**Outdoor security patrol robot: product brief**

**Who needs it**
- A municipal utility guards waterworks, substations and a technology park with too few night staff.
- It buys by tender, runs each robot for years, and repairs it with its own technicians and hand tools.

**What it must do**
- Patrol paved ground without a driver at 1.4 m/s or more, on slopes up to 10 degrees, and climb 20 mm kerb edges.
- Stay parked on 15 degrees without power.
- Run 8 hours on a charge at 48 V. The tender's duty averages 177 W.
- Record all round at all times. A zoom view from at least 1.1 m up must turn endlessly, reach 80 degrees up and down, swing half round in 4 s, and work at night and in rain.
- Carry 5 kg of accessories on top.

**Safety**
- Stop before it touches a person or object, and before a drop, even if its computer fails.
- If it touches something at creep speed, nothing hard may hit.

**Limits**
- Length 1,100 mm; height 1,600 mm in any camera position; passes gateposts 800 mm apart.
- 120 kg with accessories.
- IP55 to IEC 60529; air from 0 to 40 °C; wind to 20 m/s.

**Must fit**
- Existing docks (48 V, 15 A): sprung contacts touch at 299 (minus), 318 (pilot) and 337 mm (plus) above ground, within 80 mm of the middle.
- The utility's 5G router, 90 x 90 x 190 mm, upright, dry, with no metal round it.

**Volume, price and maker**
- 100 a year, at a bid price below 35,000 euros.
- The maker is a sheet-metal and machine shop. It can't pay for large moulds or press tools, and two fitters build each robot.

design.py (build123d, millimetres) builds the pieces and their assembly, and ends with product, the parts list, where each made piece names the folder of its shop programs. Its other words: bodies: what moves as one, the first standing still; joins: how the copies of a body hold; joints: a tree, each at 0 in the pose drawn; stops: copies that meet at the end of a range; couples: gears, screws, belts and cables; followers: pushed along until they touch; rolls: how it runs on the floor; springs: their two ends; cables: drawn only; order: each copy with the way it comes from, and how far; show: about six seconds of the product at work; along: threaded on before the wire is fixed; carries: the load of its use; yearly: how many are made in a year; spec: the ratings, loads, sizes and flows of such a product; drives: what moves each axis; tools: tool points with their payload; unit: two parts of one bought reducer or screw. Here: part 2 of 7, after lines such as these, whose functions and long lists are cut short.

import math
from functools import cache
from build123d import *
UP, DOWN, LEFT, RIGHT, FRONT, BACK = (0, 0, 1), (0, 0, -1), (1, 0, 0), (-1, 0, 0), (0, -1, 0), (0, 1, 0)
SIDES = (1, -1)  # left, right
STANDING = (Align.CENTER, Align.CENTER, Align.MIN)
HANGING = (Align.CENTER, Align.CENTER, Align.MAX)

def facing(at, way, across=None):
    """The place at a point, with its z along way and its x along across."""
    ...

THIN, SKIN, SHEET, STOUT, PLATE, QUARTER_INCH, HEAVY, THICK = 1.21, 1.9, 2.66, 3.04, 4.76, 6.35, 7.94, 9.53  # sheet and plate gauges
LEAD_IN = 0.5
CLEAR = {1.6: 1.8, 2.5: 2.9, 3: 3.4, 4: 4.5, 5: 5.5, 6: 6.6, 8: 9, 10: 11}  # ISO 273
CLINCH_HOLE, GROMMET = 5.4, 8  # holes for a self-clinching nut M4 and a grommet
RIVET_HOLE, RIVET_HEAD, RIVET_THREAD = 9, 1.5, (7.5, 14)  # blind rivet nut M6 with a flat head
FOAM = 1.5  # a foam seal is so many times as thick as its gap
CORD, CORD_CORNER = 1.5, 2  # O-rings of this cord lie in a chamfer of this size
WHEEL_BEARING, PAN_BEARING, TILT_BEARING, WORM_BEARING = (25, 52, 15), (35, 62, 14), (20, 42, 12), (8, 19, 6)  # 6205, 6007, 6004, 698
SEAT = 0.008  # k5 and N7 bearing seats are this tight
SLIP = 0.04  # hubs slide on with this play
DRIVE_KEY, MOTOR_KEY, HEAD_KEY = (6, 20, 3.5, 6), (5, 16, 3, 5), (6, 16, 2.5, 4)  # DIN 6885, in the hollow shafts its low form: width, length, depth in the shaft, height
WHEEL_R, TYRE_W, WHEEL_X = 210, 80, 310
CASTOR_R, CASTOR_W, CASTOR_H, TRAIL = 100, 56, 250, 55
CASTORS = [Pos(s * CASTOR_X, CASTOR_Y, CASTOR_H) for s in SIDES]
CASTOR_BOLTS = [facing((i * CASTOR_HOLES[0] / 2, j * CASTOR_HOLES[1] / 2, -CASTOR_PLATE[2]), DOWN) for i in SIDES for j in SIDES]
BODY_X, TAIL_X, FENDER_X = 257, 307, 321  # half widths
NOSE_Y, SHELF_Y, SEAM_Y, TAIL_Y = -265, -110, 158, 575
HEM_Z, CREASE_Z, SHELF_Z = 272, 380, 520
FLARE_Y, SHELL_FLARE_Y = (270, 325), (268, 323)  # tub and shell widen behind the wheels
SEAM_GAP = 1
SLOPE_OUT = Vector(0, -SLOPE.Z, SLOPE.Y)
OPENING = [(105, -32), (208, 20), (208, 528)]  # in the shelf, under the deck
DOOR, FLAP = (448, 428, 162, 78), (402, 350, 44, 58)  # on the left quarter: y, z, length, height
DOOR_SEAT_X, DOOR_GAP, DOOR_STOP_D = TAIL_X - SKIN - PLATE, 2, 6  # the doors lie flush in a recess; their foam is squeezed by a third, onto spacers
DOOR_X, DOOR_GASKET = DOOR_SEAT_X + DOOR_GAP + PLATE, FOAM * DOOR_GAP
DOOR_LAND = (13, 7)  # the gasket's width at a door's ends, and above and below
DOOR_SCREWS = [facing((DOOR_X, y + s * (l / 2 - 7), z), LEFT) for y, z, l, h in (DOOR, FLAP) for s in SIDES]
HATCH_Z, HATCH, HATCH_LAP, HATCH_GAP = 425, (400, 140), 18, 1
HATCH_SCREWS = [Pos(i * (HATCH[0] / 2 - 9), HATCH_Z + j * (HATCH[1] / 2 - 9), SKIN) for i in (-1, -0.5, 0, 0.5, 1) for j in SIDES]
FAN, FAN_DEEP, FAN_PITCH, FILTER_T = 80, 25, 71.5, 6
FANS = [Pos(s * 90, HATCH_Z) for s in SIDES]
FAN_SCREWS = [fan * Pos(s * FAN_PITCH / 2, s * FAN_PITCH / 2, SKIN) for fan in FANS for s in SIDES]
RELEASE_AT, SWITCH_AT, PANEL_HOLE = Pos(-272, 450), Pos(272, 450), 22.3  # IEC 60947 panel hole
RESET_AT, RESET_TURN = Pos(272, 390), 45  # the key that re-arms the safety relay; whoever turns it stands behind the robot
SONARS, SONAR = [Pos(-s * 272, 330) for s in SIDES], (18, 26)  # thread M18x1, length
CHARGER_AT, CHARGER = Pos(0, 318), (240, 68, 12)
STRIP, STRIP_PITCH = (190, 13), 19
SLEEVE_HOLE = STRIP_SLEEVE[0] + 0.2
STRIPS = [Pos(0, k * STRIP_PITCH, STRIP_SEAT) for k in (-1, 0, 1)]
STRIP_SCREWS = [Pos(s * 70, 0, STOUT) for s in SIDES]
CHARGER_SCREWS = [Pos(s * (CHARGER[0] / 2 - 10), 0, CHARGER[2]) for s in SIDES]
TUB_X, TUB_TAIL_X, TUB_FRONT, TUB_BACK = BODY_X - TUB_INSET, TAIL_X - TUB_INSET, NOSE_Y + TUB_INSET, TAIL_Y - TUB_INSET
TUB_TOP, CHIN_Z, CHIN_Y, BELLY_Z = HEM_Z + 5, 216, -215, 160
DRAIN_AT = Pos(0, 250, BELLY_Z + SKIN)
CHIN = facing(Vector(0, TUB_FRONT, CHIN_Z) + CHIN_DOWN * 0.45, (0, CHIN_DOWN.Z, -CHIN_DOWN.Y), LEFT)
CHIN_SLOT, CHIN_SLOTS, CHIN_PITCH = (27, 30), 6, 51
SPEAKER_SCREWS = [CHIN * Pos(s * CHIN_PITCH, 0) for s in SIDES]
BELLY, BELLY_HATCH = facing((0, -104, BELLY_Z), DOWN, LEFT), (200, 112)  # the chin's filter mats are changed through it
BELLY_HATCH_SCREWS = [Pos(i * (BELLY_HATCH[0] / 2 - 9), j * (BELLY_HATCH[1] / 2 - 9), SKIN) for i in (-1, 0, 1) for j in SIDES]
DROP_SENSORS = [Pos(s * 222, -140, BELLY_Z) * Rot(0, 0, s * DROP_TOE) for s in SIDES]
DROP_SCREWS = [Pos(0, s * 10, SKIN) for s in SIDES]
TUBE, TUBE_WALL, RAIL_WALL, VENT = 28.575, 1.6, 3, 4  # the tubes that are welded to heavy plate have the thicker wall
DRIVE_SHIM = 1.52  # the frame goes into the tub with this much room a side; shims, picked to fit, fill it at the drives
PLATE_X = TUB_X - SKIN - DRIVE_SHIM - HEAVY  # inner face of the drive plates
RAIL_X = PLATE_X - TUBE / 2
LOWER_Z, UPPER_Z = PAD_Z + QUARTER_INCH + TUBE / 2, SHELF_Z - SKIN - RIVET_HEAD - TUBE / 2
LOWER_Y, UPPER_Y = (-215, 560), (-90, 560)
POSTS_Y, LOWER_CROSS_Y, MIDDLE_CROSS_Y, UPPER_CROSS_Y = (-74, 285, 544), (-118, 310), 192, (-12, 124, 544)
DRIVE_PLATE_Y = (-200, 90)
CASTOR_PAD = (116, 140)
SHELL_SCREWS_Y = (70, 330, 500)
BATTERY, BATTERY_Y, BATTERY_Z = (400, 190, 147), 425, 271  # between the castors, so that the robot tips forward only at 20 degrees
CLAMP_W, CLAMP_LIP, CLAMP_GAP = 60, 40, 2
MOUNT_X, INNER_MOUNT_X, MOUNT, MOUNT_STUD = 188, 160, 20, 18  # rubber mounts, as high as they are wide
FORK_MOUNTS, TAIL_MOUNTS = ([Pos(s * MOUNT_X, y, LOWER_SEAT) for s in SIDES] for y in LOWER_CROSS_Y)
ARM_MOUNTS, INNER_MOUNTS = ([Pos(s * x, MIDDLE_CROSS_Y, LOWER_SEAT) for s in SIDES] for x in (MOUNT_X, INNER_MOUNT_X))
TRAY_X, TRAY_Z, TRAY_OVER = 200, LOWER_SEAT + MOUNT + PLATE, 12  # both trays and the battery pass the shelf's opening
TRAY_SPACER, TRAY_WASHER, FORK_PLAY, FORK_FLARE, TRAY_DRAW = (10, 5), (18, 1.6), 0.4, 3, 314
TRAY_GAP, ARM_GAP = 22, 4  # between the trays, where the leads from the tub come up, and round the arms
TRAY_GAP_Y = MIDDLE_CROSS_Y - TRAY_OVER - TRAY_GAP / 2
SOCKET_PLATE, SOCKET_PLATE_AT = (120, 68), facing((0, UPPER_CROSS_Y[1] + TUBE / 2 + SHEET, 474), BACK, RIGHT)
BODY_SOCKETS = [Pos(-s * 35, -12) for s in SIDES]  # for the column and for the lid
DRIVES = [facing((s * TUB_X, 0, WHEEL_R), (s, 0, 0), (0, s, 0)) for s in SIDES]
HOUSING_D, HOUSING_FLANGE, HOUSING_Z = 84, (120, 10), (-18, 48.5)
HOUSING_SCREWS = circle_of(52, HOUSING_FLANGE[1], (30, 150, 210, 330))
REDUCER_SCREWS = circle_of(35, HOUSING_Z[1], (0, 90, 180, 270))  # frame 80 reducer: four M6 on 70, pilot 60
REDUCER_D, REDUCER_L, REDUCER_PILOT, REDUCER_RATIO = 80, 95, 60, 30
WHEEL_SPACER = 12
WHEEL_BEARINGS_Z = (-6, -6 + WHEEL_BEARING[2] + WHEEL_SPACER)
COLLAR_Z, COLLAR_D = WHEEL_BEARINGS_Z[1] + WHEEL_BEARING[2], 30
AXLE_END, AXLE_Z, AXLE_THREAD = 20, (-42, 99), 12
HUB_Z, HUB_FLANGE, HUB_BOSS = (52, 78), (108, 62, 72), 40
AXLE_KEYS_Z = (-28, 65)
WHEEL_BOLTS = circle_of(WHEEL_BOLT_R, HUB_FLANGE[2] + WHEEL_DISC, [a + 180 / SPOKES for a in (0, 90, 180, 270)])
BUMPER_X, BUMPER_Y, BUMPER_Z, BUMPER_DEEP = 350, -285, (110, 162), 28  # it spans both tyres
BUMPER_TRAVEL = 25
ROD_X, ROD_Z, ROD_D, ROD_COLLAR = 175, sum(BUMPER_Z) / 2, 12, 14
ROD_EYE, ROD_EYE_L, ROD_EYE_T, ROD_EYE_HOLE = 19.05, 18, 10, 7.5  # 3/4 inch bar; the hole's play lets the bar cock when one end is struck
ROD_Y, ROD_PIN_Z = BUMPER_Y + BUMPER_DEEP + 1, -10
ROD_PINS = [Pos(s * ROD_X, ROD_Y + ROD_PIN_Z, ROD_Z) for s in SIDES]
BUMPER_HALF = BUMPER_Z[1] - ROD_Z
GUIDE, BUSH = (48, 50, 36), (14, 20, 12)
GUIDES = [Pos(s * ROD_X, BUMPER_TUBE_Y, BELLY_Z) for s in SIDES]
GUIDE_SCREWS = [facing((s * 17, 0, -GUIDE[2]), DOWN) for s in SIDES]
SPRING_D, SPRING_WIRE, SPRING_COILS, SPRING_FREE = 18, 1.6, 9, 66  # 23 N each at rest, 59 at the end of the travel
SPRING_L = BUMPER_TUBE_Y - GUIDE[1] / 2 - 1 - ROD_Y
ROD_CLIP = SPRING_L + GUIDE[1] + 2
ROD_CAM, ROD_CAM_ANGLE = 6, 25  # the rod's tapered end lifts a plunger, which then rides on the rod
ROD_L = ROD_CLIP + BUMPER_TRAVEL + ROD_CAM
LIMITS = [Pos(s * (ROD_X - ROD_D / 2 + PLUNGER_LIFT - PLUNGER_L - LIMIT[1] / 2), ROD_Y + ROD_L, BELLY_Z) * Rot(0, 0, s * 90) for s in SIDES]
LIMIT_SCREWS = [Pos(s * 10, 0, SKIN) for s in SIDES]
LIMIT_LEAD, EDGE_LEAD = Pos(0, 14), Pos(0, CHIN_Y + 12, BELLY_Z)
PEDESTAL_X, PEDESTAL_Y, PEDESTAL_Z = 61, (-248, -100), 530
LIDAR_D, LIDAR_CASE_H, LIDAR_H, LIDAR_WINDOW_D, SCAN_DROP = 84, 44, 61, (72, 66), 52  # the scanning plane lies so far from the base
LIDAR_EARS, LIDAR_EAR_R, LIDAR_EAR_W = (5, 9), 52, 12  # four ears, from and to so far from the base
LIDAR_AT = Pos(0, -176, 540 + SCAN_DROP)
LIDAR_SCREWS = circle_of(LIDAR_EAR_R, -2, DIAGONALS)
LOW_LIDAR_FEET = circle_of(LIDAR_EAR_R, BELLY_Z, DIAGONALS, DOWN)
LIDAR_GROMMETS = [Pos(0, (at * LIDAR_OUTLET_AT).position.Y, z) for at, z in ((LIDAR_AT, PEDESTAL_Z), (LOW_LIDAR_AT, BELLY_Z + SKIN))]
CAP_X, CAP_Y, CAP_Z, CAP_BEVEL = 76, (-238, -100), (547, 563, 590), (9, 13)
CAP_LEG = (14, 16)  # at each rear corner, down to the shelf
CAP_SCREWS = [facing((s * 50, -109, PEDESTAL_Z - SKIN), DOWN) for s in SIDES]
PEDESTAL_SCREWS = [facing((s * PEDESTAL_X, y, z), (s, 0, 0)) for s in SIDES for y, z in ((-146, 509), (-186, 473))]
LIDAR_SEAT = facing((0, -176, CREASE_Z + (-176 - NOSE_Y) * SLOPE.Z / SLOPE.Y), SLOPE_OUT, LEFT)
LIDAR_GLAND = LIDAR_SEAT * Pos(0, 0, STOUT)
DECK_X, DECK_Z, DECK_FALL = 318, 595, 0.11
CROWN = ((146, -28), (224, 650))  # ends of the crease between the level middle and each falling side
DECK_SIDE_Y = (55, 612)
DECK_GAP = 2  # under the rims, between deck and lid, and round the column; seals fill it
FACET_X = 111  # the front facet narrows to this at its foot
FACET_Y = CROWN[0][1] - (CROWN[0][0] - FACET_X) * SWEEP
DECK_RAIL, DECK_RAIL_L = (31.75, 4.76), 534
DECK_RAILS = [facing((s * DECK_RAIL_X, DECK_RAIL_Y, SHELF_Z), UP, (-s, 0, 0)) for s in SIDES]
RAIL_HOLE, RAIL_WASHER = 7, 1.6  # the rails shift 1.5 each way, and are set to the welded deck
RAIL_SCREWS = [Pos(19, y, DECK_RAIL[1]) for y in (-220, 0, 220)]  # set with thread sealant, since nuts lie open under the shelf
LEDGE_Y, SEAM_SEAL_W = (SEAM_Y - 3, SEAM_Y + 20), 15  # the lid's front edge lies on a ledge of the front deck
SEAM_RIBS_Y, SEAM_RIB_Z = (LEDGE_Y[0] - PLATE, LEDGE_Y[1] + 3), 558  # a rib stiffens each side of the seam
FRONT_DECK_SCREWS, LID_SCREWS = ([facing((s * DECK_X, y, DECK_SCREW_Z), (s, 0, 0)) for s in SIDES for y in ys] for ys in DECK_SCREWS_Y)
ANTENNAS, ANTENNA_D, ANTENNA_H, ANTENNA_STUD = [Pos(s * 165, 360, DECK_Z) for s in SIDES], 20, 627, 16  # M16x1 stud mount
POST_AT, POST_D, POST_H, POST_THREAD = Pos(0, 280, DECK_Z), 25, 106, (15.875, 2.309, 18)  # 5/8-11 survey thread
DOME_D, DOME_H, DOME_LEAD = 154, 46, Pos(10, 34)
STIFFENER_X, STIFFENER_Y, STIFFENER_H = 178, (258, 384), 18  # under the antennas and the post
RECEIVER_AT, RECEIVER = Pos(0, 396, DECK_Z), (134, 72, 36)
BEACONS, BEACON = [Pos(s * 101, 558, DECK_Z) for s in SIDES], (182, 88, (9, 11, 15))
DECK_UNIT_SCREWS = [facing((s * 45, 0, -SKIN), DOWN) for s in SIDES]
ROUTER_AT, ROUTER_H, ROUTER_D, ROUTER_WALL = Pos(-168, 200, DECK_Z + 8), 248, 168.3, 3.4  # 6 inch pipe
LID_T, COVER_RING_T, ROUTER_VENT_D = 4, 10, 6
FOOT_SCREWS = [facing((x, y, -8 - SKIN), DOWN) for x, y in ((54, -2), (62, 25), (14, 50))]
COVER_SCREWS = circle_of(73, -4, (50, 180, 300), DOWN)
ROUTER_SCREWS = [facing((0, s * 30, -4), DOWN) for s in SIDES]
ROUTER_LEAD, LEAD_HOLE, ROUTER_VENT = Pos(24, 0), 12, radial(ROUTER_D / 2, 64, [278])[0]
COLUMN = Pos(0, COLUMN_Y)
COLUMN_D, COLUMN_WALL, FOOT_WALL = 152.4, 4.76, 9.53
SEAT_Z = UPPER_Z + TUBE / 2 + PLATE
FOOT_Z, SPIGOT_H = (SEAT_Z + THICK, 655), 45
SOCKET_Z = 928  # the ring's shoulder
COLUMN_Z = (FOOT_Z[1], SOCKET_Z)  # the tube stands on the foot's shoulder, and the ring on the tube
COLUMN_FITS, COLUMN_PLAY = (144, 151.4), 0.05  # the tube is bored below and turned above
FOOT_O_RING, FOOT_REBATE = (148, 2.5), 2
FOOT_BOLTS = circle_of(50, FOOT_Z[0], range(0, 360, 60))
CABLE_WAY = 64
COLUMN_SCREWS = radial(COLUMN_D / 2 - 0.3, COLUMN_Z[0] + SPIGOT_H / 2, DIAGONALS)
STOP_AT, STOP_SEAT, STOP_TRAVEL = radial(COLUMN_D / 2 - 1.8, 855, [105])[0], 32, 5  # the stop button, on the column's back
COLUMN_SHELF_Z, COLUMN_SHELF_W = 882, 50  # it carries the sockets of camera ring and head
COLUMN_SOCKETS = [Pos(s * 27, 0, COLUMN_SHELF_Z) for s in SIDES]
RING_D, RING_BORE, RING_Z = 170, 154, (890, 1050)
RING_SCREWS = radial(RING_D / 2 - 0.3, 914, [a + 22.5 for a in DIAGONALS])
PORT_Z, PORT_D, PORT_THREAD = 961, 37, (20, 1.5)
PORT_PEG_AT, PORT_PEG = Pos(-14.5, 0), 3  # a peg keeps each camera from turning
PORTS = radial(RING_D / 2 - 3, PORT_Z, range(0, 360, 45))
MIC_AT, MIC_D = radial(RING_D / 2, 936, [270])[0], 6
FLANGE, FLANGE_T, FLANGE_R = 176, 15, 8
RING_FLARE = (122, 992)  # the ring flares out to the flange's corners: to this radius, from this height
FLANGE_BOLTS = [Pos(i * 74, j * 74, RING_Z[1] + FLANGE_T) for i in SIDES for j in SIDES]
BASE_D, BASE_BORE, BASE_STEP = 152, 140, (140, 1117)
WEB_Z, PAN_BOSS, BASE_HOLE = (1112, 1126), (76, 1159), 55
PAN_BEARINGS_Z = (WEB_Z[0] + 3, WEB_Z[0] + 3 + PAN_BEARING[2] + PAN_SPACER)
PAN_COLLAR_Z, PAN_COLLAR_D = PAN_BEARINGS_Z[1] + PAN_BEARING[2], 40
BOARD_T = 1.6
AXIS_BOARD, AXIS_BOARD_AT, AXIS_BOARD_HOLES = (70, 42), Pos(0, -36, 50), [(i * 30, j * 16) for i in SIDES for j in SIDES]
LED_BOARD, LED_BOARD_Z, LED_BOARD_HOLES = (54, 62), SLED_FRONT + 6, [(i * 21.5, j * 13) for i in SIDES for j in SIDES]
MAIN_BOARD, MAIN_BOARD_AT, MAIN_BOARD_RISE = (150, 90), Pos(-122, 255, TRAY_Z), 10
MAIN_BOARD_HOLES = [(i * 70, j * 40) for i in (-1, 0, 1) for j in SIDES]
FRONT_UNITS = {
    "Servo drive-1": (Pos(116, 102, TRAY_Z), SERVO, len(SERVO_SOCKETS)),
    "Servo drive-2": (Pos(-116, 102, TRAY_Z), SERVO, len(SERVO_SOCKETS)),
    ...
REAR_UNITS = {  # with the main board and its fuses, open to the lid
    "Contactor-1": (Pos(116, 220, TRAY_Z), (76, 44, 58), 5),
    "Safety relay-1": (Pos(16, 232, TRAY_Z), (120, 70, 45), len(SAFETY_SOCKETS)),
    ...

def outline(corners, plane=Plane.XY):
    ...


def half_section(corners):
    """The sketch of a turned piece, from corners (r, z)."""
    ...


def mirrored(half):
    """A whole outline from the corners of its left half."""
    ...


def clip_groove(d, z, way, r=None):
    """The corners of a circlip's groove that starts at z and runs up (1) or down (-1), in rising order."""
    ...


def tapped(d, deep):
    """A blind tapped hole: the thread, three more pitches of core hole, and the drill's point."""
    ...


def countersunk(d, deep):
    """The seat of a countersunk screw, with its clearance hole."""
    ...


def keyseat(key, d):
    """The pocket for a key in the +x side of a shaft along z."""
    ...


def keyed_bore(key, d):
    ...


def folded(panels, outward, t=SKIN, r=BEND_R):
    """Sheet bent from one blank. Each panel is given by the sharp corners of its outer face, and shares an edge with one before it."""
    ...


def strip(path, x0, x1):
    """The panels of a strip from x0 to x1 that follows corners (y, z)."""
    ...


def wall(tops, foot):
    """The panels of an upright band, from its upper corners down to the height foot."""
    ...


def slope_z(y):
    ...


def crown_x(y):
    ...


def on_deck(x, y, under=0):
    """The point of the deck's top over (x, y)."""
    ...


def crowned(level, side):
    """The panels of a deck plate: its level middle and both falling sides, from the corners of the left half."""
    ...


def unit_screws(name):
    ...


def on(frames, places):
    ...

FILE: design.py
def door_gasket(y, z, length, height, screws):
    with BuildPart() as seal:
        with BuildSketch(Plane.YZ.offset(DOOR_SEAT_X + DOOR_GAP / 2)):
            with Locations((y, z)):
                RectangleRounded(length, height, 3)
                RectangleRounded(length - 2 * DOOR_LAND[0], height - 2 * DOOR_LAND[1], 4, mode=Mode.SUBTRACT)
        extrude(amount=DOOR_GASKET / 2, both=True)
        with Locations(*screws):
            Hole(DOOR_STOP_D / 2, 2 * PLATE)
    return seal.part


def make_door_gasket():
    return door_gasket(*DOOR, DOOR_SCREWS[:2])


def make_flap_gasket():
    return door_gasket(*FLAP, DOOR_SCREWS[2:])


def make_rear_wall():
    with BuildPart() as rear:
        with BuildSketch():
            with Locations((0, HEM_Z)):
                Rectangle(2 * TAIL_X, SHELF_Z - SKIN - HEM_Z, align=(Align.CENTER, Align.MIN))
            with Locations((0, HATCH_Z)):
                RectangleRounded(HATCH[0] - 2 * HATCH_LAP, HATCH[1] - 2 * HATCH_LAP, 8, mode=Mode.SUBTRACT)
            with Locations(CHARGER_AT):
                RectangleRounded(STRIP[0] - 20, CHARGER[1] - 10, 5, mode=Mode.SUBTRACT)
        extrude(amount=-SKIN)
        with Locations(*HATCH_SCREWS, *[CHARGER_AT * at for at in CHARGER_SCREWS]):
            Hole(CLINCH_HOLE / 2)
        with Locations(RELEASE_AT, SWITCH_AT, RESET_AT):
            Hole(PANEL_HOLE / 2)
        with Locations(*SONARS):
            Hole(SONAR[0] / 2 + 0.2)
    return rear.part


def make_rear_hatch():
    with BuildPart() as hatch:
        with BuildSketch():
            with Locations((0, HATCH_Z)):
                RectangleRounded(*HATCH, 8)
            with Locations(*FANS):
                for k in range(-3, 4):
                    with Locations((0, 10 * k)):
                        SlotOverall(2 * math.sqrt((FAN / 2 - 2) ** 2 - (10 * k) ** 2), 5, mode=Mode.SUBTRACT)
        extrude(amount=SKIN)
        with Locations(*HATCH_SCREWS, *FAN_SCREWS):
            Hole(CLEAR[4] / 2)
    return hatch.part


def hatch_gasket(size, middle, screws):
    with BuildPart() as seal:
        with BuildSketch(Plane.XY.offset(HATCH_GAP / 2)):
            with Locations(middle):
                RectangleRounded(*size, 8)
                RectangleRounded(size[0] - 2 * HATCH_LAP, size[1] - 2 * HATCH_LAP, 8, mode=Mode.SUBTRACT)
        extrude(amount=FOAM * HATCH_GAP / 2, both=True)
        with Locations(*screws):
            Hole(CLEAR[4] / 2)
    return seal.part


def make_hatch_gasket():
    return hatch_gasket(HATCH, (0, HATCH_Z), HATCH_SCREWS)


def make_charging_block():
    with BuildPart() as block:
        with BuildSketch():
            RectangleRounded(*CHARGER[:2], 6)
        extrude(amount=CHARGER[2])
        for at in STRIPS:
            with BuildSketch(Plane(at)):
                SlotOverall(STRIP[0] + 0.4, STRIP[1] + 0.4)
            extrude(amount=STOUT, mode=Mode.SUBTRACT)
        with Locations(*CHARGER_SCREWS):
            Hole(CLEAR[4] / 2)
        with Locations(*on(STRIPS, STRIP_SCREWS)):
            Hole(SLEEVE_HOLE / 2)
    return block.part


def make_charging_strip():
    with BuildPart() as contact:
        with BuildSketch():
            SlotOverall(*STRIP)
        extrude(amount=STOUT)
        with Locations(*STRIP_SCREWS):
            add(countersunk(4, STOUT), mode=Mode.SUBTRACT)
    return contact.part


# ======== Lidar ========

def make_lidar_bracket():
    flange = [tuple((LIDAR_SEAT * Pos(PEDESTAL_X - SKIN - 0.1, y, z)).position) for y, z in ((-22, 0), (-22, 26), (64, 26), (64, 0))]
    with BuildPart() as bracket:
        add(folded([mirrored([flange[0], flange[3]]), flange, [(-a, b, c) for a, b, c in flange]], -SLOPE_OUT, STOUT, 4))
        with Locations(LIDAR_GLAND):
            Hole(LEAD_HOLE / 2 + 0.3, STOUT)
        with Locations(*PEDESTAL_SCREWS):
            Hole(3 / 2, 2 * STOUT)
    return bracket.part


def make_lidar_pedestal():
    (front, back), lift = PEDESTAL_Y, 0.5
    first, last = (PEDESTAL_X, front, PEDESTAL_Z), (PEDESTAL_X, back, PEDESTAL_Z)
    behind, low = front + SKIN + 0.5, slope_z(front + SKIN) + lift
    side = [first, last, (PEDESTAL_X, back, SHELF_Z + lift), (PEDESTAL_X, SHELF_Y, SHELF_Z + lift), (PEDESTAL_X, behind, slope_z(behind) + lift), (PEDESTAL_X, behind, PEDESTAL_Z - 3)]
    with BuildPart() as pedestal:
        add(folded([mirrored([first, last]), mirrored([first, (PEDESTAL_X, front, low)]), side, [(-x, y, z) for x, y, z in side]], UP))
        with Locations(*PEDESTAL_SCREWS):
            Hole(CLEAR[3] / 2, SKIN)
        with Locations(*CAP_SCREWS):
            Hole(CLEAR[4] / 2, SKIN)
        with Locations(LIDAR_GROMMETS[0]):
            Hole(GROMMET / 2, SKIN)
    return pedestal.part


def make_lidar_cap():
    """A bevelled roof from which the lidar hangs. It stands on a rear foot, clear of the scanning plane."""
    (low, edge, top), length, middle = CAP_Z, CAP_Y[1] - CAP_Y[0], sum(CAP_Y) / 2
    with BuildPart() as cap:
        with BuildSketch(Plane((0, middle, low))):
            Rectangle(2 * CAP_X, length)
        extrude(amount=edge - low)
        for z, (dx, dy) in ((edge, (0, 0)), (top, CAP_BEVEL)):
            with BuildSketch(Plane((0, middle, z))):
                Rectangle(2 * (CAP_X - dx), length - 2 * dy)
        loft()
        with BuildSketch(Plane.XY.offset(PEDESTAL_Z)) as foot:
            with Locations((0, CAP_Y[1] - 2)):
                Rectangle(2 * PEDESTAL_X - 10, 14, align=(Align.CENTER, Align.MAX))
            with Locations(*[(at.position.X, at.position.Y - 13) for at in CAP_SCREWS]):  # toes that take a push on the front
                SlotOverall(36, 11, rotation=90)
        extrude(amount=low - PEDESTAL_Z)
        with BuildSketch(Plane.XY.offset(low)):  # hollow from below
            with Locations((0, middle)):
                RectangleRounded(2 * (CAP_X - CAP_BEVEL[0] - 2), length - 2 * CAP_BEVEL[1] - 4, 4)
            add(foot.sketch_local, mode=Mode.SUBTRACT)
        extrude(amount=top - low - 3, mode=Mode.SUBTRACT)
        with BuildSketch(Plane.XY.offset(low)):
            with Locations(*[(s * (CAP_X - CAP_LEG[0] / 2), CAP_Y[1] - CAP_LEG[1] / 2) for s in SIDES]):
                Rectangle(*CAP_LEG)
        extrude(amount=SHELF_Z + SEAM_GAP - low)
        with Locations(LIDAR_AT):
            Hole(LIDAR_D / 2 + 0.5)
        with Locations(*on([LIDAR_AT], LIDAR_SCREWS)):
            Hole(CLEAR[4] / 2, LIDAR_EARS[0])
        with Locations(*CAP_SCREWS):
            Hole(3.1 / 2, 16)
    return cap.part


# ======== Deck ========

def make_front_deck():
    seam = SEAM_Y - DECK_GAP / 2
    with BuildPart() as deck:
        add(folded(crowned([CROWN[0], (crown_x(seam), seam)], [(DECK_X, seam), (DECK_X, DECK_SIDE_Y[0])]), UP))
        with Locations(COLUMN):
            Hole(COLUMN_D / 2 + DECK_GAP, 2 * DECK_Z)
    return deck.part


def make_deck_lid():
    seam = SEAM_Y + DECK_GAP / 2
    with BuildPart() as lid:
        add(folded(crowned([(crown_x(seam), seam), CROWN[1]], [(DECK_X, DECK_SIDE_Y[1]), (DECK_X, seam)]), UP))
        with Locations(*ANTENNAS):
            Hole(ANTENNA_STUD / 2 + 0.2, SKIN)
        with Locations(POST_AT):
            Hole(CLEAR[8] / 2, SKIN)
        with Locations(POST_AT * DOME_LEAD, RECEIVER_AT, *BEACONS, ROUTER_AT * ROUTER_LEAD):
            Hole(LEAD_HOLE / 2, 10)
        with Locations(*[unit * at for unit in (RECEIVER_AT, *BEACONS) for at in DECK_UNIT_SCREWS], *[ROUTER_AT * at for at in FOOT_SCREWS]):
            Hole(CLEAR[4] / 2, SKIN)
    return lid.part


def crown_line(y, x, under):
    """The deck's section at y, so far under its top: corners (x, z) from x to the crease."""
    return [(a, on_deck(a, y, under)[2]) for a in (x, crown_x(y))]


def make_seam_rib():
    x = DECK_X - SKIN
    with BuildPart() as rib:
        extrude(outline(mirrored([(x, SEAM_RIB_Z), *crown_line(SEAM_RIBS_Y[0], x, SKIN)]), Plane.XZ), amount=PLATE, dir=BACK)
    return rib.part


LEDGE_UNDER = SKIN + DECK_GAP  # from the outside of deck and rims
LEDGE_X, RAIL_TOP = DECK_X - LEDGE_UNDER, SHELF_Z + DECK_RAIL[0]


def make_seam_ledge():
    """Its ends are turned down to the rails, and press the seal against the rims' joint."""
    crease, end = [(crown_x(y), y) for y in LEDGE_Y], [(LEDGE_X, y) for y in LEDGE_Y[::-1]]
    legs = [panel for s in SIDES for panel in wall([on_deck(s * x, y) for x, y in end], RAIL_TOP + SEAM_GAP + LEDGE_UNDER)]
    with BuildPart() as ledge:
        add(folded(crowned(crease, end) + legs, UP))
    return ledge.part


def make_lid_stiffener():
    (front, back), top = STIFFENER_Y, DECK_Z - SKIN
    ahead, web, behind = strip([(front, top - STIFFENER_H), (front, top), (back, top), (back, top - STIFFENER_H)], -STIFFENER_X, STIFFENER_X)
    with BuildPart() as channel:
        add(folded([web, ahead, behind], UP, STOUT, 4))
        for d, places in ((ANTENNA_STUD + 0.6, ANTENNAS), (CLEAR[8], [POST_AT]), (LEAD_HOLE + 0.6, [POST_AT * DOME_LEAD])):
            with Locations(*places):
                Hole(d / 2, SKIN + STOUT)
    return channel.part


def make_front_rim():
    """The band round the front of the deck: a leaning facet, two swept ones and both sides."""
    under, seam, foot = SKIN + 0.05, SEAM_Y - DECK_GAP / 2, SHELF_Z + DECK_GAP
    top, low = on_deck(*CROWN[0], under), (FACET_X, FACET_Y, foot + 0.3)
    swept, side = wall([top, on_deck(DECK_X, DECK_SIDE_Y[0], under), on_deck(DECK_X, seam, under)], foot)
    swept[3] = low
    with BuildPart() as rim:
        add(folded([mirrored([top, low]), *[[(s * a, b, c) for a, b, c in panel] for s in SIDES for panel in (swept, side)]], FRONT))
        with Locations(*FRONT_DECK_SCREWS):
            Hole(CLEAR[4] / 2, SKIN)
    return rim.part


def make_lid_rim():
    corners = [on_deck(*p, SKIN + 0.05) for p in mirrored([(DECK_X, SEAM_Y + DECK_GAP / 2), (DECK_X, DECK_SIDE_Y[1]), CROWN[1]])]
    with BuildPart() as rim:
        add(folded(wall(corners, SHELF_Z + DECK_GAP), LEFT))
        with Locations(*LID_SCREWS):
            Hole(CLEAR[4] / 2, SKIN)
    return rim.part


def deck_rail(side):
    """An angle along y with its corner on the axis."""
    leg, thick = DECK_RAIL
    with BuildPart() as rail:
        extrude(outline([(0, 0), (leg, 0), (leg, thick), (thick, thick), (thick, leg), (0, leg)], Plane.XZ), amount=DECK_RAIL_L / 2, both=True)
        with Locations(*[DECK_RAILS[side].inverse() * at for at in FRONT_DECK_SCREWS + LID_SCREWS]):
            Hole(4 / 2, leg)
        with Locations(*RAIL_SCREWS):
            Hole(RAIL_HOLE / 2, thick)
    return rail.part


def make_left_deck_rail():
    return deck_rail(0)


def make_right_deck_rail():
    return deck_rail(1)


POST_PROFILE = [(0, 0), (POST_D / 2, 0, LEAD_IN), (POST_D / 2, POST_H, LEAD_IN), (6.4, POST_H), (6.4, POST_H + 4.15), (POST_THREAD[0] / 2, POST_H + 4.15), (POST_THREAD[0] / 2, POST_H + POST_THREAD[2], 1.5), (0, POST_H + POST_THREAD[2])]


def make_antenna_post():
    with BuildPart() as post:
        revolve(half_section(POST_PROFILE), Axis.Z)
        with Locations(facing((0, 0, 0), DOWN)):
            add(tapped(8, 16), mode=Mode.SUBTRACT)
    return post.part


def make_router_foot():
    """A dark pad that levels the router on the deck's fall."""
    deck = [[(ROUTER_AT.inverse() * Pos(p)).position for p in panel] for panel in crowned([(crown_x(y), y) for y in (100, 300)], [(DECK_X, 300), (DECK_X, 100)])]
    with BuildPart() as foot:
        Cylinder(ROUTER_D / 2 - 2, 20, align=HANGING)
        with BuildSketch(Plane.XY.offset(-4)):  # hollow from below
            Circle(ROUTER_D / 2 - 5)
            with Locations(*[(at.position.X, at.position.Y) for at in FOOT_SCREWS]):
                Circle(11, mode=Mode.SUBTRACT)
        extrude(amount=-20, mode=Mode.SUBTRACT)
        for panel in deck:
            extrude(Face(Wire.make_polygon(panel)), amount=30, dir=DOWN, mode=Mode.SUBTRACT)
        with Locations(*FOOT_SCREWS):
            Hole(3.1 / 2)
        with Locations(*COVER_SCREWS, *ROUTER_SCREWS):
            Hole(CLEAR[4] / 2, 4)
        with Locations(ROUTER_LEAD):  # room for the gland's nut
            Hole(LEAD_HOLE)
    return foot.part


def make_router_cover():
    """Plastic pipe, which lets the radio waves through."""
    with BuildPart() as cover:
        Cylinder(ROUTER_D / 2, ROUTER_H - LID_T, align=STANDING)
        Hole(ROUTER_BORE)
        with Locations(ROUTER_VENT):
            Hole(ROUTER_VENT_D / 2, 2 * ROUTER_WALL)
    return cover.part


ROUTER_BORE = ROUTER_D / 2 - ROUTER_WALL
LID_PROFILE = [(0, ROUTER_H - 2 * LID_T - 1), (ROUTER_BORE - 0.2, ROUTER_H - 2 * LID_T - 1, LEAD_IN), (ROUTER_BORE - 0.2, ROUTER_H - LID_T), (ROUTER_D / 2, ROUTER_H - LID_T), (ROUTER_D / 2, ROUTER_H, 2), (0, ROUTER_H)]


def make_cover_lid():
    with BuildPart() as lid:
        revolve(half_section(LID_PROFILE), Axis.Z)
    return lid.part


def make_cover_ring():
    with BuildPart() as ring:
        with BuildSketch():
            Circle(ROUTER_BORE - 0.2)
            Circle(ROUTER_BORE - 16, mode=Mode.SUBTRACT)
        extrude(amount=COVER_RING_T)
        with Locations(*COVER_SCREWS):
            Hole(3.1 / 2)
    return ring.part


# ======== Tub and bumper ========

def make_belly_pan():
    x, tail, relief = TUB_X - SKIN, TUB_TAIL_X - SKIN, 2.4
    rise = [(x - relief, FLARE_Y[0], BELLY_Z), (tail - relief, FLARE_Y[1], CASTOR_H)]
    floor = mirrored([(x, CHIN_Y, BELLY_Z), (x, FLARE_Y[0] - 4, BELLY_Z), rise[0]])
    tail_floor = mirrored([rise[1], (tail, FLARE_Y[1] + 4, CASTOR_H), (tail, TUB_BACK, CASTOR_H)])
    chin = strip([(CHIN_Y, BELLY_Z), (TUB_FRONT, CHIN_Z), (TUB_FRONT, TUB_TOP)], -x, x)
    with BuildPart() as pan:
        add(folded([floor, *chin, mirrored(rise), tail_floor, *strip([(TUB_BACK, CASTOR_H), (TUB_BACK, TUB_TOP)], -tail, tail)], DOWN))
        with BuildSketch(Plane(CHIN)):
            with GridLocations(CHIN_PITCH, 0, CHIN_SLOTS, 1):
                RectangleRounded(*CHIN_SLOT, 3)
        extrude(amount=-SKIN, mode=Mode.SUBTRACT)
        with BuildSketch(Plane(BELLY)):
            RectangleRounded(BELLY_HATCH[0] - 2 * HATCH_LAP, BELLY_HATCH[1] - 2 * HATCH_LAP, 8)
        extrude(amount=-SKIN, mode=Mode.SUBTRACT)
        with Locations(*on([BELLY], BELLY_HATCH_SCREWS), *LOW_LIDAR_FEET):
            Hole(CLINCH_HOLE / 2, 2 * SKIN)
        with Locations(*SPEAKER_SCREWS, *on(LIMITS, LIMIT_SCREWS), *on(DROP_SENSORS, DROP_SCREWS)):
            Hole(CLEAR[4] / 2, SKIN)
        with Locations(*on(LIMITS, [LIMIT_LEAD]), *DROP_SENSORS, EDGE_LEAD, LIDAR_GROMMETS[1], DRAIN_AT):
            Hole(GROMMET / 2, SKIN)
        with Locations(*[guide * at for guide in GUIDES for at in GUIDE_SCREWS]):
            Hole(CLEAR[6] / 2, 2 * GUIDE[2])
        with Locations(*[castor * at for castor in CASTORS for at in CASTOR_BOLTS]):
            Hole(CLEAR[10] / 2, 10)
    return pan.part


def make_belly_hatch():
    with BuildPart() as hatch:
        with BuildSketch():
            RectangleRounded(*BELLY_HATCH, 8)
        extrude(amount=SKIN)
        with Locations(*BELLY_HATCH_SCREWS):
            Hole(CLEAR[4] / 2)
    return hatch.part


def make_belly_gasket():
    return hatch_gasket(BELLY_HATCH, (0, 0), BELLY_HATCH_SCREWS)


def make_chin_grille():
    with BuildPart() as grille:
        with BuildSketch():
            RectangleRounded(CHIN_SLOTS * CHIN_PITCH, CHIN_SLOT[1] + 14, 3)
            with GridLocations(CHIN_PITCH, 0, CHIN_SLOTS, 1):
                with GridLocations(0, 6, 1, 5):
                    SlotOverall(CHIN_SLOT[0], 3, mode=Mode.SUBTRACT)
            with GridLocations(2 * CHIN_PITCH, 0, 2, 1):
                Circle(CLEAR[4] / 2, mode=Mode.SUBTRACT)
        extrude(amount=-THIN)
    return grille.part


def make_left_tub_side():
    side = [(TUB_X, y, z) for y, z in ((TUB_FRONT, TUB_TOP), (TUB_FRONT, CHIN_Z), (CHIN_Y, BELLY_Z), (FLARE_Y[0], BELLY_Z), (FLARE_Y[0], TUB_TOP))]
    tail = wall([(TUB_TAIL_X, FLARE_Y[1], TUB_TOP), (TUB_TAIL_X, TUB_BACK, TUB_TOP)], CASTOR_H)[0]
    with BuildPart() as tub:
        add(folded([side, [side[3], side[4], tail[0], tail[3]], tail], LEFT))
        with Locations(DRIVES[0]):
            Hole(HOUSING_D / 2 + 0.5, SKIN)
        with Locations(*[DRIVES[0] * at for at in HOUSING_SCREWS]):
            Hole(CLEAR[8] / 2, 20)
    return tub.part


def make_right_tub_side():
    with BuildPart() as tub:
        add(mirror(make_left_tub_side(), Plane.YZ, mode=Mode.PRIVATE))
    return tub.part


def make_bumper_bar():
    (low, high), back = BUMPER_Z, BUMPER_Y + BUMPER_DEEP
    top, web, bottom = strip([(back, high), (BUMPER_Y, high), (BUMPER_Y, low), (back, low)], -BUMPER_X, BUMPER_X)
    with BuildPart() as bar:
        add(folded([web, top, bottom], FRONT, STOUT, 4))
        with Locations(*ROD_PINS):
            Hole(CLEAR[6] / 2, BUMPER_HALF)
        with Locations(facing((0, BUMPER_Y, ROD_Z), FRONT)):  # for the safety edge's lead
            Hole(GROMMET / 2, STOUT)
    return bar.part


def make_bumper_end():
    """It closes the bar's channel."""
    with BuildPart() as end:
        with BuildSketch(Plane.YZ) as shape:
            with Locations((BUMPER_Y, ROD_Z)):
                Rectangle(BUMPER_DEEP, 2 * BUMPER_HALF, align=(Align.MIN, Align.CENTER))
            fillet(shape.vertices().group_by(Axis.X)[0], 4 + STOUT)
        extrude(amount=STOUT)
    return end.part


ROD_R = (ROD_D - SLIP) / 2
ROD_PROFILE = [
    (0, -ROD_EYE_L), (ROD_EYE / 2, -ROD_EYE_L, LEAD_IN), (ROD_EYE / 2, 0, LEAD_IN), (ROD_COLLAR / 2, 0), (ROD_COLLAR / 2, SPRING_L - BUMPER_TRAVEL), (ROD_R, SPRING_L - BUMPER_TRAVEL),
    *clip_groove(ROD_D, ROD_CLIP, 1, ROD_R), (ROD_R, ROD_L - ROD_CAM), (ROD_R - ROD_CAM * math.tan(math.radians(ROD_CAM_ANGLE)), ROD_L), (0, ROD_L),
]
ROD_FLAT_END = -3  # the rest of the eye seats the spring


def make_bumper_rod():
    with BuildPart() as rod:
        revolve(half_section(ROD_PROFILE), Axis.Z)
        with Locations(*[(0, s * (ROD_EYE_T + ROD_EYE) / 2, ROD_FLAT_END) for s in SIDES]):
            Box(ROD_EYE + 2, ROD_EYE, ROD_EYE_L, align=HANGING, mode=Mode.SUBTRACT)
        with Locations(facing((0, 0, ROD_PIN_Z), BACK)):
            Hole(ROD_EYE_HOLE / 2)
    return rod.part


def make_bumper_guide():
    with BuildPart() as guide:
        Box(*GUIDE, align=HANGING)
        with Locations(facing((0, 0, ROD_Z - BELLY_Z), FRONT)):
            Hole(BUSH[0] / 2)
        chamfer(guide.edges().filter_by(GeomType.CIRCLE), LEAD_IN)
        with Locations(*GUIDE_SCREWS):
            Hole(CLEAR[6] / 2)
    return guide.part


def make_bumper_spring():
    with BuildPart() as spring:
        Cylinder(SPRING_D / 2, SPRING_L, align=STANDING)
        Hole(SPRING_D / 2 - SPRING_WIRE)
    return spring.part


# ======== Frame ========

def box_tube(start, end, nuts_at=(), vented=True, thick=TUBE_WALL):
    """Square tube along x. Holes for rivet nuts go through its upper wall, a vent through its lower one."""
    with BuildPart() as tube:
        with BuildSketch(Plane.YZ.offset(start)):
            RectangleRounded(TUBE, TUBE, thick + 0.5)
            RectangleRounded(TUBE - 2 * thick, TUBE - 2 * thick, 0.5, mode=Mode.SUBTRACT)
        extrude(amount=end - start)
        for x in nuts_at:
            with Locations((x, 0, TUBE / 2)):
                Hole(RIVET_HOLE / 2, TUBE / 2)
        if vented:
            with Locations((0, 0, -TUBE / 2)):
                Hole(VENT / 2, TUBE / 2)
    return tube.part


def make_lower_rail():
    return box_tube(*LOWER_Y, (), False, RAIL_WALL)


def make_upper_rail():
    return box_tube(*UPPER_Y, (*SHELL_SCREWS_Y, BATTERY_Y), False)


def make_post():
    half = (UPPER_Z - LOWER_Z - TUBE) / 2
    return box_tube(-half, half)


def make_lower_cross_tube():
    return box_tube(TUBE - PLATE_X, PLATE_X - TUBE, [s * MOUNT_X for s in SIDES])


def make_middle_cross_tube():
    return box_tube(TUBE - PLATE_X, PLATE_X - TUBE, [at.position.X for at in ARM_MOUNTS + INNER_MOUNTS])


def make_upper_cross_tube():
    return box_tube(TUBE - PLATE_X, PLATE_X - TUBE)


def make_bumper_tube():
    return box_tube(-PLATE_X, PLATE_X, [(guide * at).position.X for guide in GUIDES for at in GUIDE_SCREWS], thick=RAIL_WALL)

def make_drive_plate():
    (front, back), low, high = DRIVE_PLATE_Y, BELLY_Z + SKIN, TUB_TOP + 1
    with BuildPart() as plate:
        with BuildSketch(Plane.YZ):
            add(outline([(front, low), (back, low, 12), (back, high), (front, high)]))
            with Locations((front / 2 - 12, WHEEL_R + 4)):
                RectangleRounded(76, 56, 12, mode=Mode.SUBTRACT)
            with Locations((0, WHEEL_R)):
                Circle(HOUSING_D / 2 + 0.15, mode=Mode.SUBTRACT)
        extrude(amount=HEAVY)
        with Locations(*[DRIVES[0] * at for at in HOUSING_SCREWS]):
            Hole(8 / 2, 2 * TUB_X)
    return plate.part


def make_drive_shim():
    """It is open below, and slides in between drive plate and tub."""
    with BuildPart() as shim:
        with BuildSketch(Plane.XY.offset(-SKIN)):
            with Locations((0, 10)):
                RectangleRounded(HOUSING_FLANGE[0], 100, 6)
            Circle(HOUSING_D / 2 + 0.5, mode=Mode.SUBTRACT)
            Rectangle(60, HOUSING_D, align=(Align.CENTER, Align.MAX), mode=Mode.SUBTRACT)
        extrude(amount=-DRIVE_SHIM)
        with Locations(*HOUSING_SCREWS):
            Hole(CLEAR[8] / 2, 2 * HOUSING_FLANGE[1])
    return shim.part


def make_castor_pad():
    with BuildPart() as pad:
        with BuildSketch():
            RectangleRounded(*CASTOR_PAD, 10)
        extrude(amount=QUARTER_INCH)
        with Locations(*CASTOR_BOLTS):
            Hole(CLEAR[10] / 2)
    return pad.part


def make_column_seat():
    with BuildPart() as seat:
        with BuildSketch():
            RectangleRounded(190, UPPER_CROSS_Y[1] - UPPER_CROSS_Y[0] + 18, 10)
            Circle(CABLE_WAY / 2, mode=Mode.SUBTRACT)
        extrude(amount=PLATE)
        with Locations(*FOOT_BOLTS):
            Hole(CLEAR[8] / 2, 2 * SEAT_Z)
    return seat.part


def make_battery_tray():
    """It hangs between the lower rails; its lips keep the pack from sliding."""
    x, y, z = PLATE_X - TUBE, BATTERY[1] / 2 + 1 + SHEET, BATTERY_Z - SHEET
    ends = [[(s * x, -y, z), (s * x, y, z), (s * x, y - 4, z + 4), (s * x, y - 4, z + 18), (s * x, 4 - y, z + 18), (s * x, 4 - y, z + 4)] for s in SIDES]
    lips = [[(-x, s * y, z), (x, s * y, z), (x - 5, s * y, z + 5), (x - 5, s * y, z + 28), (5 - x, s * y, z + 28), (5 - x, s * y, z + 5)] for s in SIDES]
    with BuildPart() as tray:
        add(folded([mirrored([(x, -y, z), (x, y, z)]), *lips, *ends], DOWN, SHEET, 3))
        with BuildSketch(Plane.XY.offset(z)):
            with GridLocations(130, 0, 3, 1):
                RectangleRounded(104, 136, 12)
        extrude(amount=SHEET, mode=Mode.SUBTRACT)
    return tray.part


def make_battery_clamp():
    """It is screwed on the shelf, and reaches down through the opening onto the end of the pack."""
    top, foot, x = BATTERY_Z + BATTERY[2] + CLAMP_GAP + SHEET, SHELF_Z + SHEET, OPENING[1][0] - 3 - SHEET
    path = [(PLATE_X, foot), (x, foot), (x, top), (x - CLAMP_LIP, top)]
    panels = [[(a[0], -CLAMP_W / 2, a[1]), (a[0], CLAMP_W / 2, a[1]), (b[0], CLAMP_W / 2, b[1]), (b[0], -CLAMP_W / 2, b[1])] for a, b in zip(path, path[1:])]
    with BuildPart() as clamp:
        add(folded(panels, UP, SHEET, 3))
        with Locations((RAIL_X, 0, foot)):
            Hole(CLEAR[6] / 2, SHEET)
    return clamp.part


def make_socket_plate():
    with BuildPart() as plate:
        with BuildSketch():
            RectangleRounded(*SOCKET_PLATE, 6)
        extrude(amount=-SHEET)
        with Locations(*BODY_SOCKETS):
            Hole(PANEL_HOLE / 2)
    return plate.part


def tray(half, mounts, units):
    """A plate from the corners of its left half."""
    with BuildPart() as plate:
        extrude(outline(mirrored(half), Plane.XY.offset(TRAY_Z)), amount=PLATE, dir=DOWN)
        with Locations(*mounts):
            Hole(CLEAR[6] / 2, 2 * MOUNT)
        with Locations(*[at for name in units for at in unit_screws(name)]):
            Hole(4 / 2, MOUNT)
    return plate.part


def make_front_tray():
    front, back, end, arm = LOWER_CROSS_Y[0] - TRAY_OVER, TRAY_GAP_Y - TRAY_GAP / 2, MIDDLE_CROSS_Y + TRAY_OVER, MOUNT_X - TRAY_OVER
    fork = TRAY_SPACER[0] + FORK_PLAY
    with BuildPart() as drawer:
        add(tray([(TRAY_X, front, 2), (TRAY_X, end, 4), (arm, end, 4), (arm, back, 14)], ARM_MOUNTS, FRONT_UNITS))
        with BuildSketch(Plane.XY.offset(TRAY_Z)):
            with Locations(*[(at.position.X, front) for at in FORK_MOUNTS]):
                SlotCenterToCenter(2 * (TRAY_OVER + 1), fork, rotation=90)
                RegularPolygon(fork / 2 + FORK_FLARE, 4)
        extrude(amount=-PLATE, mode=Mode.SUBTRACT)
    return drawer.part


def make_rear_tray():
    front, step, back = MIDDLE_CROSS_Y - TRAY_OVER, MIDDLE_CROSS_Y + TRAY_OVER + ARM_GAP, LOWER_CROSS_Y[1] + TRAY_OVER
    tongue = MOUNT_X - TRAY_OVER - ARM_GAP
    with BuildPart() as plate:
        add(tray([(tongue, front, 4), (tongue, step, 2), (TRAY_X, step, 2), (TRAY_X, back, 4)], INNER_MOUNTS + TAIL_MOUNTS, REAR_UNITS))
        with Locations(*[MAIN_BOARD_AT * Pos(x, y) for x, y in MAIN_BOARD_HOLES]):
            Hole(3 / 2, MOUNT)
    return plate.part


def board(size, holes):
    with BuildPart() as pcb:
        with BuildSketch():
            RectangleRounded(*size, 3)
            with Locations(*holes):
                Circle(3.2 / 2, mode=Mode.SUBTRACT)
        extrude(amount=BOARD_T)
    return pcb.part


def make_main_board():
    return board(MAIN_BOARD, MAIN_BOARD_HOLES)


def make_axis_board():
    return board(AXIS_BOARD, AXIS_BOARD_HOLES)


def make_illuminator_board():
    return board(LED_BOARD, LED_BOARD_HOLES)


# ======== Drive units ========

HOUSING_PROFILE = [
    (REDUCER_PILOT / 2, HOUSING_Z[0], LEAD_IN), (HOUSING_D / 2, HOUSING_Z[0], 1), (HOUSING_D / 2, 0), (HOUSING_FLANGE[0] / 2, 0, LEAD_IN), (HOUSING_FLANGE[0] / 2, HOUSING_FLANGE[1], LEAD_IN),
    (HOUSING_D / 2, HOUSING_FLANGE[1]), (HOUSING_D / 2, HOUSING_Z[1], LEAD_IN), (WHEEL_BEARING[1] / 2, HOUSING_Z[1], LEAD_IN), *clip_groove(WHEEL_BEARING[1], COLLAR_Z, 1)[::-1],
    (WHEEL_BEARING[1] / 2, WHEEL_BEARINGS_Z[0]), (22.5, WHEEL_BEARINGS_Z[0]), (22.5, HOUSING_Z[0] + 4), (REDUCER_PILOT / 2, HOUSING_Z[0] + 4),
]


def make_bearing_housing():
    with BuildPart() as housing:
        revolve(half_section(HOUSING_PROFILE), Axis.Z)
        with Locations(*HOUSING_SCREWS):
            Hole(CLEAR[8] / 2)
        with Locations(*REDUCER_SCREWS):
            Hole(CLEAR[6] / 2)
    return housing.part


def spacer_profile(bearing, length, outer):
    """A sleeve between the inner, or the outer, rings of two bearings."""
    small, large = (bearing[1] / 2 - 3, bearing[1] / 2 - 0.1) if outer else (bearing[0] / 2 + 0.1, bearing[0] / 2 + 3)
    return [(small, 0, 0.3), (large, 0, 0.3), (large, length, 0.3), (small, length, 0.3)]


def spacer(*size):
    with BuildPart() as sleeve:
        revolve(half_section(spacer_profile(*size)), Axis.Z)
    return sleeve.part


def make_axle_spacer():
    return spacer(WHEEL_BEARING, WHEEL_SPACER, False)


def make_housing_spacer():
    return spacer(WHEEL_BEARING, WHEEL_SPACER, True)


AXLE_SEAT, AXLE_STUB = (WHEEL_BEARING[0] + SEAT) / 2, (AXLE_END - SLIP) / 2
AXLE_PROFILE = [
    (0, AXLE_Z[0]), (AXLE_STUB, AXLE_Z[0], 1), (AXLE_STUB, -11), (AXLE_SEAT, -11, LEAD_IN), *clip_groove(WHEEL_BEARING[0], WHEEL_BEARINGS_Z[0], -1, AXLE_SEAT), (AXLE_SEAT, COLLAR_Z),
    (COLLAR_D / 2, COLLAR_Z, 1), (COLLAR_D / 2, HUB_Z[0], LEAD_IN), (AXLE_STUB, HUB_Z[0]), (AXLE_STUB, HUB_Z[1] - 1, LEAD_IN),
    (4.7, HUB_Z[1] - 1), (4.7, HUB_Z[1] + 2), (AXLE_THREAD / 2, HUB_Z[1] + 2), (AXLE_THREAD / 2, AXLE_Z[1], 1.2), (0, AXLE_Z[1]),
]


def make_axle():
    with BuildPart() as axle:
        revolve(half_section(AXLE_PROFILE), Axis.Z)
        with Locations(*[(0, 0, z) for z in AXLE_KEYS_Z]):
            add(keyseat(DRIVE_KEY, AXLE_END), mode=Mode.SUBTRACT)
    return axle.part


HUB_PROFILE = [
    (AXLE_END / 2, HUB_Z[0], LEAD_IN), (HUB_BOSS / 2, HUB_Z[0], LEAD_IN), (HUB_BOSS / 2, HUB_FLANGE[1]), (HUB_FLANGE[0] / 2, HUB_FLANGE[1], LEAD_IN), (HUB_FLANGE[0] / 2, HUB_FLANGE[2], LEAD_IN),
    (HUB_BOSS / 2 - 0.05, HUB_FLANGE[2]), (HUB_BOSS / 2 - 0.05, HUB_Z[1], 1), (AXLE_END / 2, HUB_Z[1], LEAD_IN),
]


def make_wheel_hub():
    with BuildPart() as hub:
        revolve(half_section(HUB_PROFILE), Axis.Z)
        extrude(keyed_bore(DRIVE_KEY, AXLE_END), amount=HUB_Z[1], mode=Mode.SUBTRACT)
        with Locations(*WHEEL_BOLTS):
            Hole(10 / 2)
    return hub.part


# ======== Column ========

COLUMN_BORE = COLUMN_D / 2 - COLUMN_WALL
SPIGOT_R = (COLUMN_FITS[0] - COLUMN_PLAY) / 2
FOOT_PROFILE = [
    (COLUMN_D / 2 - FOOT_WALL, FOOT_Z[0]), (COLUMN_D / 2, FOOT_Z[0]), (COLUMN_D / 2, FOOT_Z[1] - FOOT_REBATE), (FOOT_O_RING[0] / 2, FOOT_Z[1] - FOOT_REBATE), (FOOT_O_RING[0] / 2, FOOT_Z[1]),
    (SPIGOT_R, FOOT_Z[1]), (SPIGOT_R, FOOT_Z[1] + SPIGOT_H, 1), (COLUMN_D / 2 - FOOT_WALL, FOOT_Z[1] + SPIGOT_H),
]


def make_column_foot():
    with BuildPart() as foot:
        revolve(half_section(FOOT_PROFILE), Axis.Z)
        with Locations(*COLUMN_SCREWS):
            Hole(5 / 2, 20)
    return foot.part


def make_foot_plate():
    with BuildPart() as plate:
        with Locations((0, 0, SEAT_Z)):
            Cylinder(COLUMN_D / 2, THICK, align=STANDING)
        with Locations(*FOOT_BOLTS):
            Hole(CLEAR[8] / 2)
        Hole(CABLE_WAY / 2, 2 * SEAT_Z)
    return plate.part


COLUMN_BORED, COLUMN_TURNED = COLUMN_Z[0] + SPIGOT_H + 2, RING_Z[0] - 0.5
COLUMN_PROFILE = [
    (COLUMN_FITS[0] / 2, COLUMN_Z[0], LEAD_IN), (COLUMN_D / 2, COLUMN_Z[0]), (COLUMN_D / 2, COLUMN_TURNED), (COLUMN_FITS[1] / 2, COLUMN_TURNED), (COLUMN_FITS[1] / 2, COLUMN_Z[1], CORD_CORNER),
    (COLUMN_BORE, COLUMN_Z[1]), (COLUMN_BORE, COLUMN_BORED), (COLUMN_FITS[0] / 2, COLUMN_BORED),
]


def make_column_tube():
    with BuildPart() as tube:
        revolve(half_section(COLUMN_PROFILE), Axis.Z)
        with Locations(*COLUMN_SCREWS):
            add(countersunk(5, 10), mode=Mode.SUBTRACT)
        with Locations(*RING_SCREWS):
            Hole(5 / 2, 20)
        with Locations(STOP_AT):
            Cylinder(STOP_SEAT / 2, COLUMN_WALL, align=STANDING, mode=Mode.SUBTRACT)
            Hole(PANEL_HOLE / 2, 2 * COLUMN_WALL)
    return tube.part


def make_column_shelf():
    with BuildPart() as shelf:
        with BuildSketch(Plane.XY.offset(COLUMN_SHELF_Z)):
            Circle(COLUMN_BORE - 0.2)
            Rectangle(COLUMN_D, COLUMN_SHELF_W, mode=Mode.INTERSECT)
        extrude(amount=-STOUT)
        with Locations(*COLUMN_SOCKETS):
            Hole(PANEL_HOLE / 2)
    return shelf.part


RING_SOCKET = (COLUMN_FITS[1] + COLUMN_PLAY) / 2
RING_PROFILE = [
    (RING_SOCKET, RING_Z[0], LEAD_IN), (RING_SOCKET + 3.5, RING_Z[0]), (RING_D / 2, RING_Z[0] + 14), (RING_D / 2, RING_FLARE[1]), (RING_FLARE[0], RING_Z[1] - FLANGE_T), (RING_FLARE[0], RING_Z[1]),
    (RING_BORE / 2, RING_Z[1], CORD_CORNER), (RING_BORE / 2, SOCKET_Z + 4), (COLUMN_BORE, SOCKET_Z + 4), (COLUMN_BORE, SOCKET_Z), (RING_SOCKET, SOCKET_Z),
]
PORT_HOLE, PEG_HOLE, FLANGE_THREAD, RING_O_RING = PORT_THREAD[0] + 0.5, PORT_PEG + 0.1, 17, 149


def square_flange(z):
    with BuildSketch(Plane.XY.offset(z)) as flange:
        RectangleRounded(FLANGE, FLANGE, FLANGE_R)
        Circle(RING_BORE / 2 + 3, mode=Mode.SUBTRACT)
    return flange.sketch


def make_camera_ring():
    with BuildPart() as ring:
        revolve(half_section(RING_PROFILE), Axis.Z)
        with BuildSketch(Plane.XY.offset(RING_Z[0])):
            RectangleRounded(FLANGE, FLANGE, FLANGE_R)
        extrude(amount=RING_Z[1] - RING_Z[0], mode=Mode.INTERSECT)
        with Locations(*PORTS):
            Cylinder(PORT_D / 2 + 0.5, 10, align=STANDING, mode=Mode.SUBTRACT)
            Hole(PORT_HOLE / 2, 12)
            with Locations(PORT_PEG_AT):
                Hole(PEG_HOLE / 2, PORT_PEG)
        with Locations(MIC_AT):
            Hole(MIC_D / 2 + 0.05, 12)
        with Locations(*RING_SCREWS):
            add(countersunk(5, 12), mode=Mode.SUBTRACT)
        with Locations(*[at * Pos(0, 0, -FLANGE_T) for at in FLANGE_BOLTS]):
            add(tapped(6, FLANGE_THREAD), mode=Mode.SUBTRACT)
    return ring.part


# ======== Pan and tilt ========

BASE_PROFILE = [
    (BASE_BORE / 2, RING_Z[1] - 4, LEAD_IN), (RING_BORE / 2 - 0.1, RING_Z[1] - 4, 1), (RING_BORE / 2 - 0.1, RING_Z[1]), (RING_D / 2, RING_Z[1]), (RING_D / 2, RING_Z[1] + FLANGE_T),
    (BASE_D / 2, RING_Z[1] + FLANGE_T), (BASE_D / 2, BASE_STEP[1], 1), (BASE_STEP[0] / 2, BASE_STEP[1]), (BASE_STEP[0] / 2, WEB_Z[1], 1), (PAN_BOSS[0] / 2, WEB_Z[1]),
    (PAN_BOSS[0] / 2, PAN_BOSS[1], LEAD_IN), (PAN_BEARING[1] / 2, PAN_BOSS[1], LEAD_IN), *clip_groove(PAN_BEARING[1], PAN_COLLAR_Z, 1)[::-1],
    (PAN_BEARING[1] / 2, PAN_BEARINGS_Z[0]), (BASE_HOLE / 2, PAN_BEARINGS_Z[0]), (BASE_HOLE / 2, WEB_Z[0]), (BASE_BORE / 2, WEB_Z[0]),
]
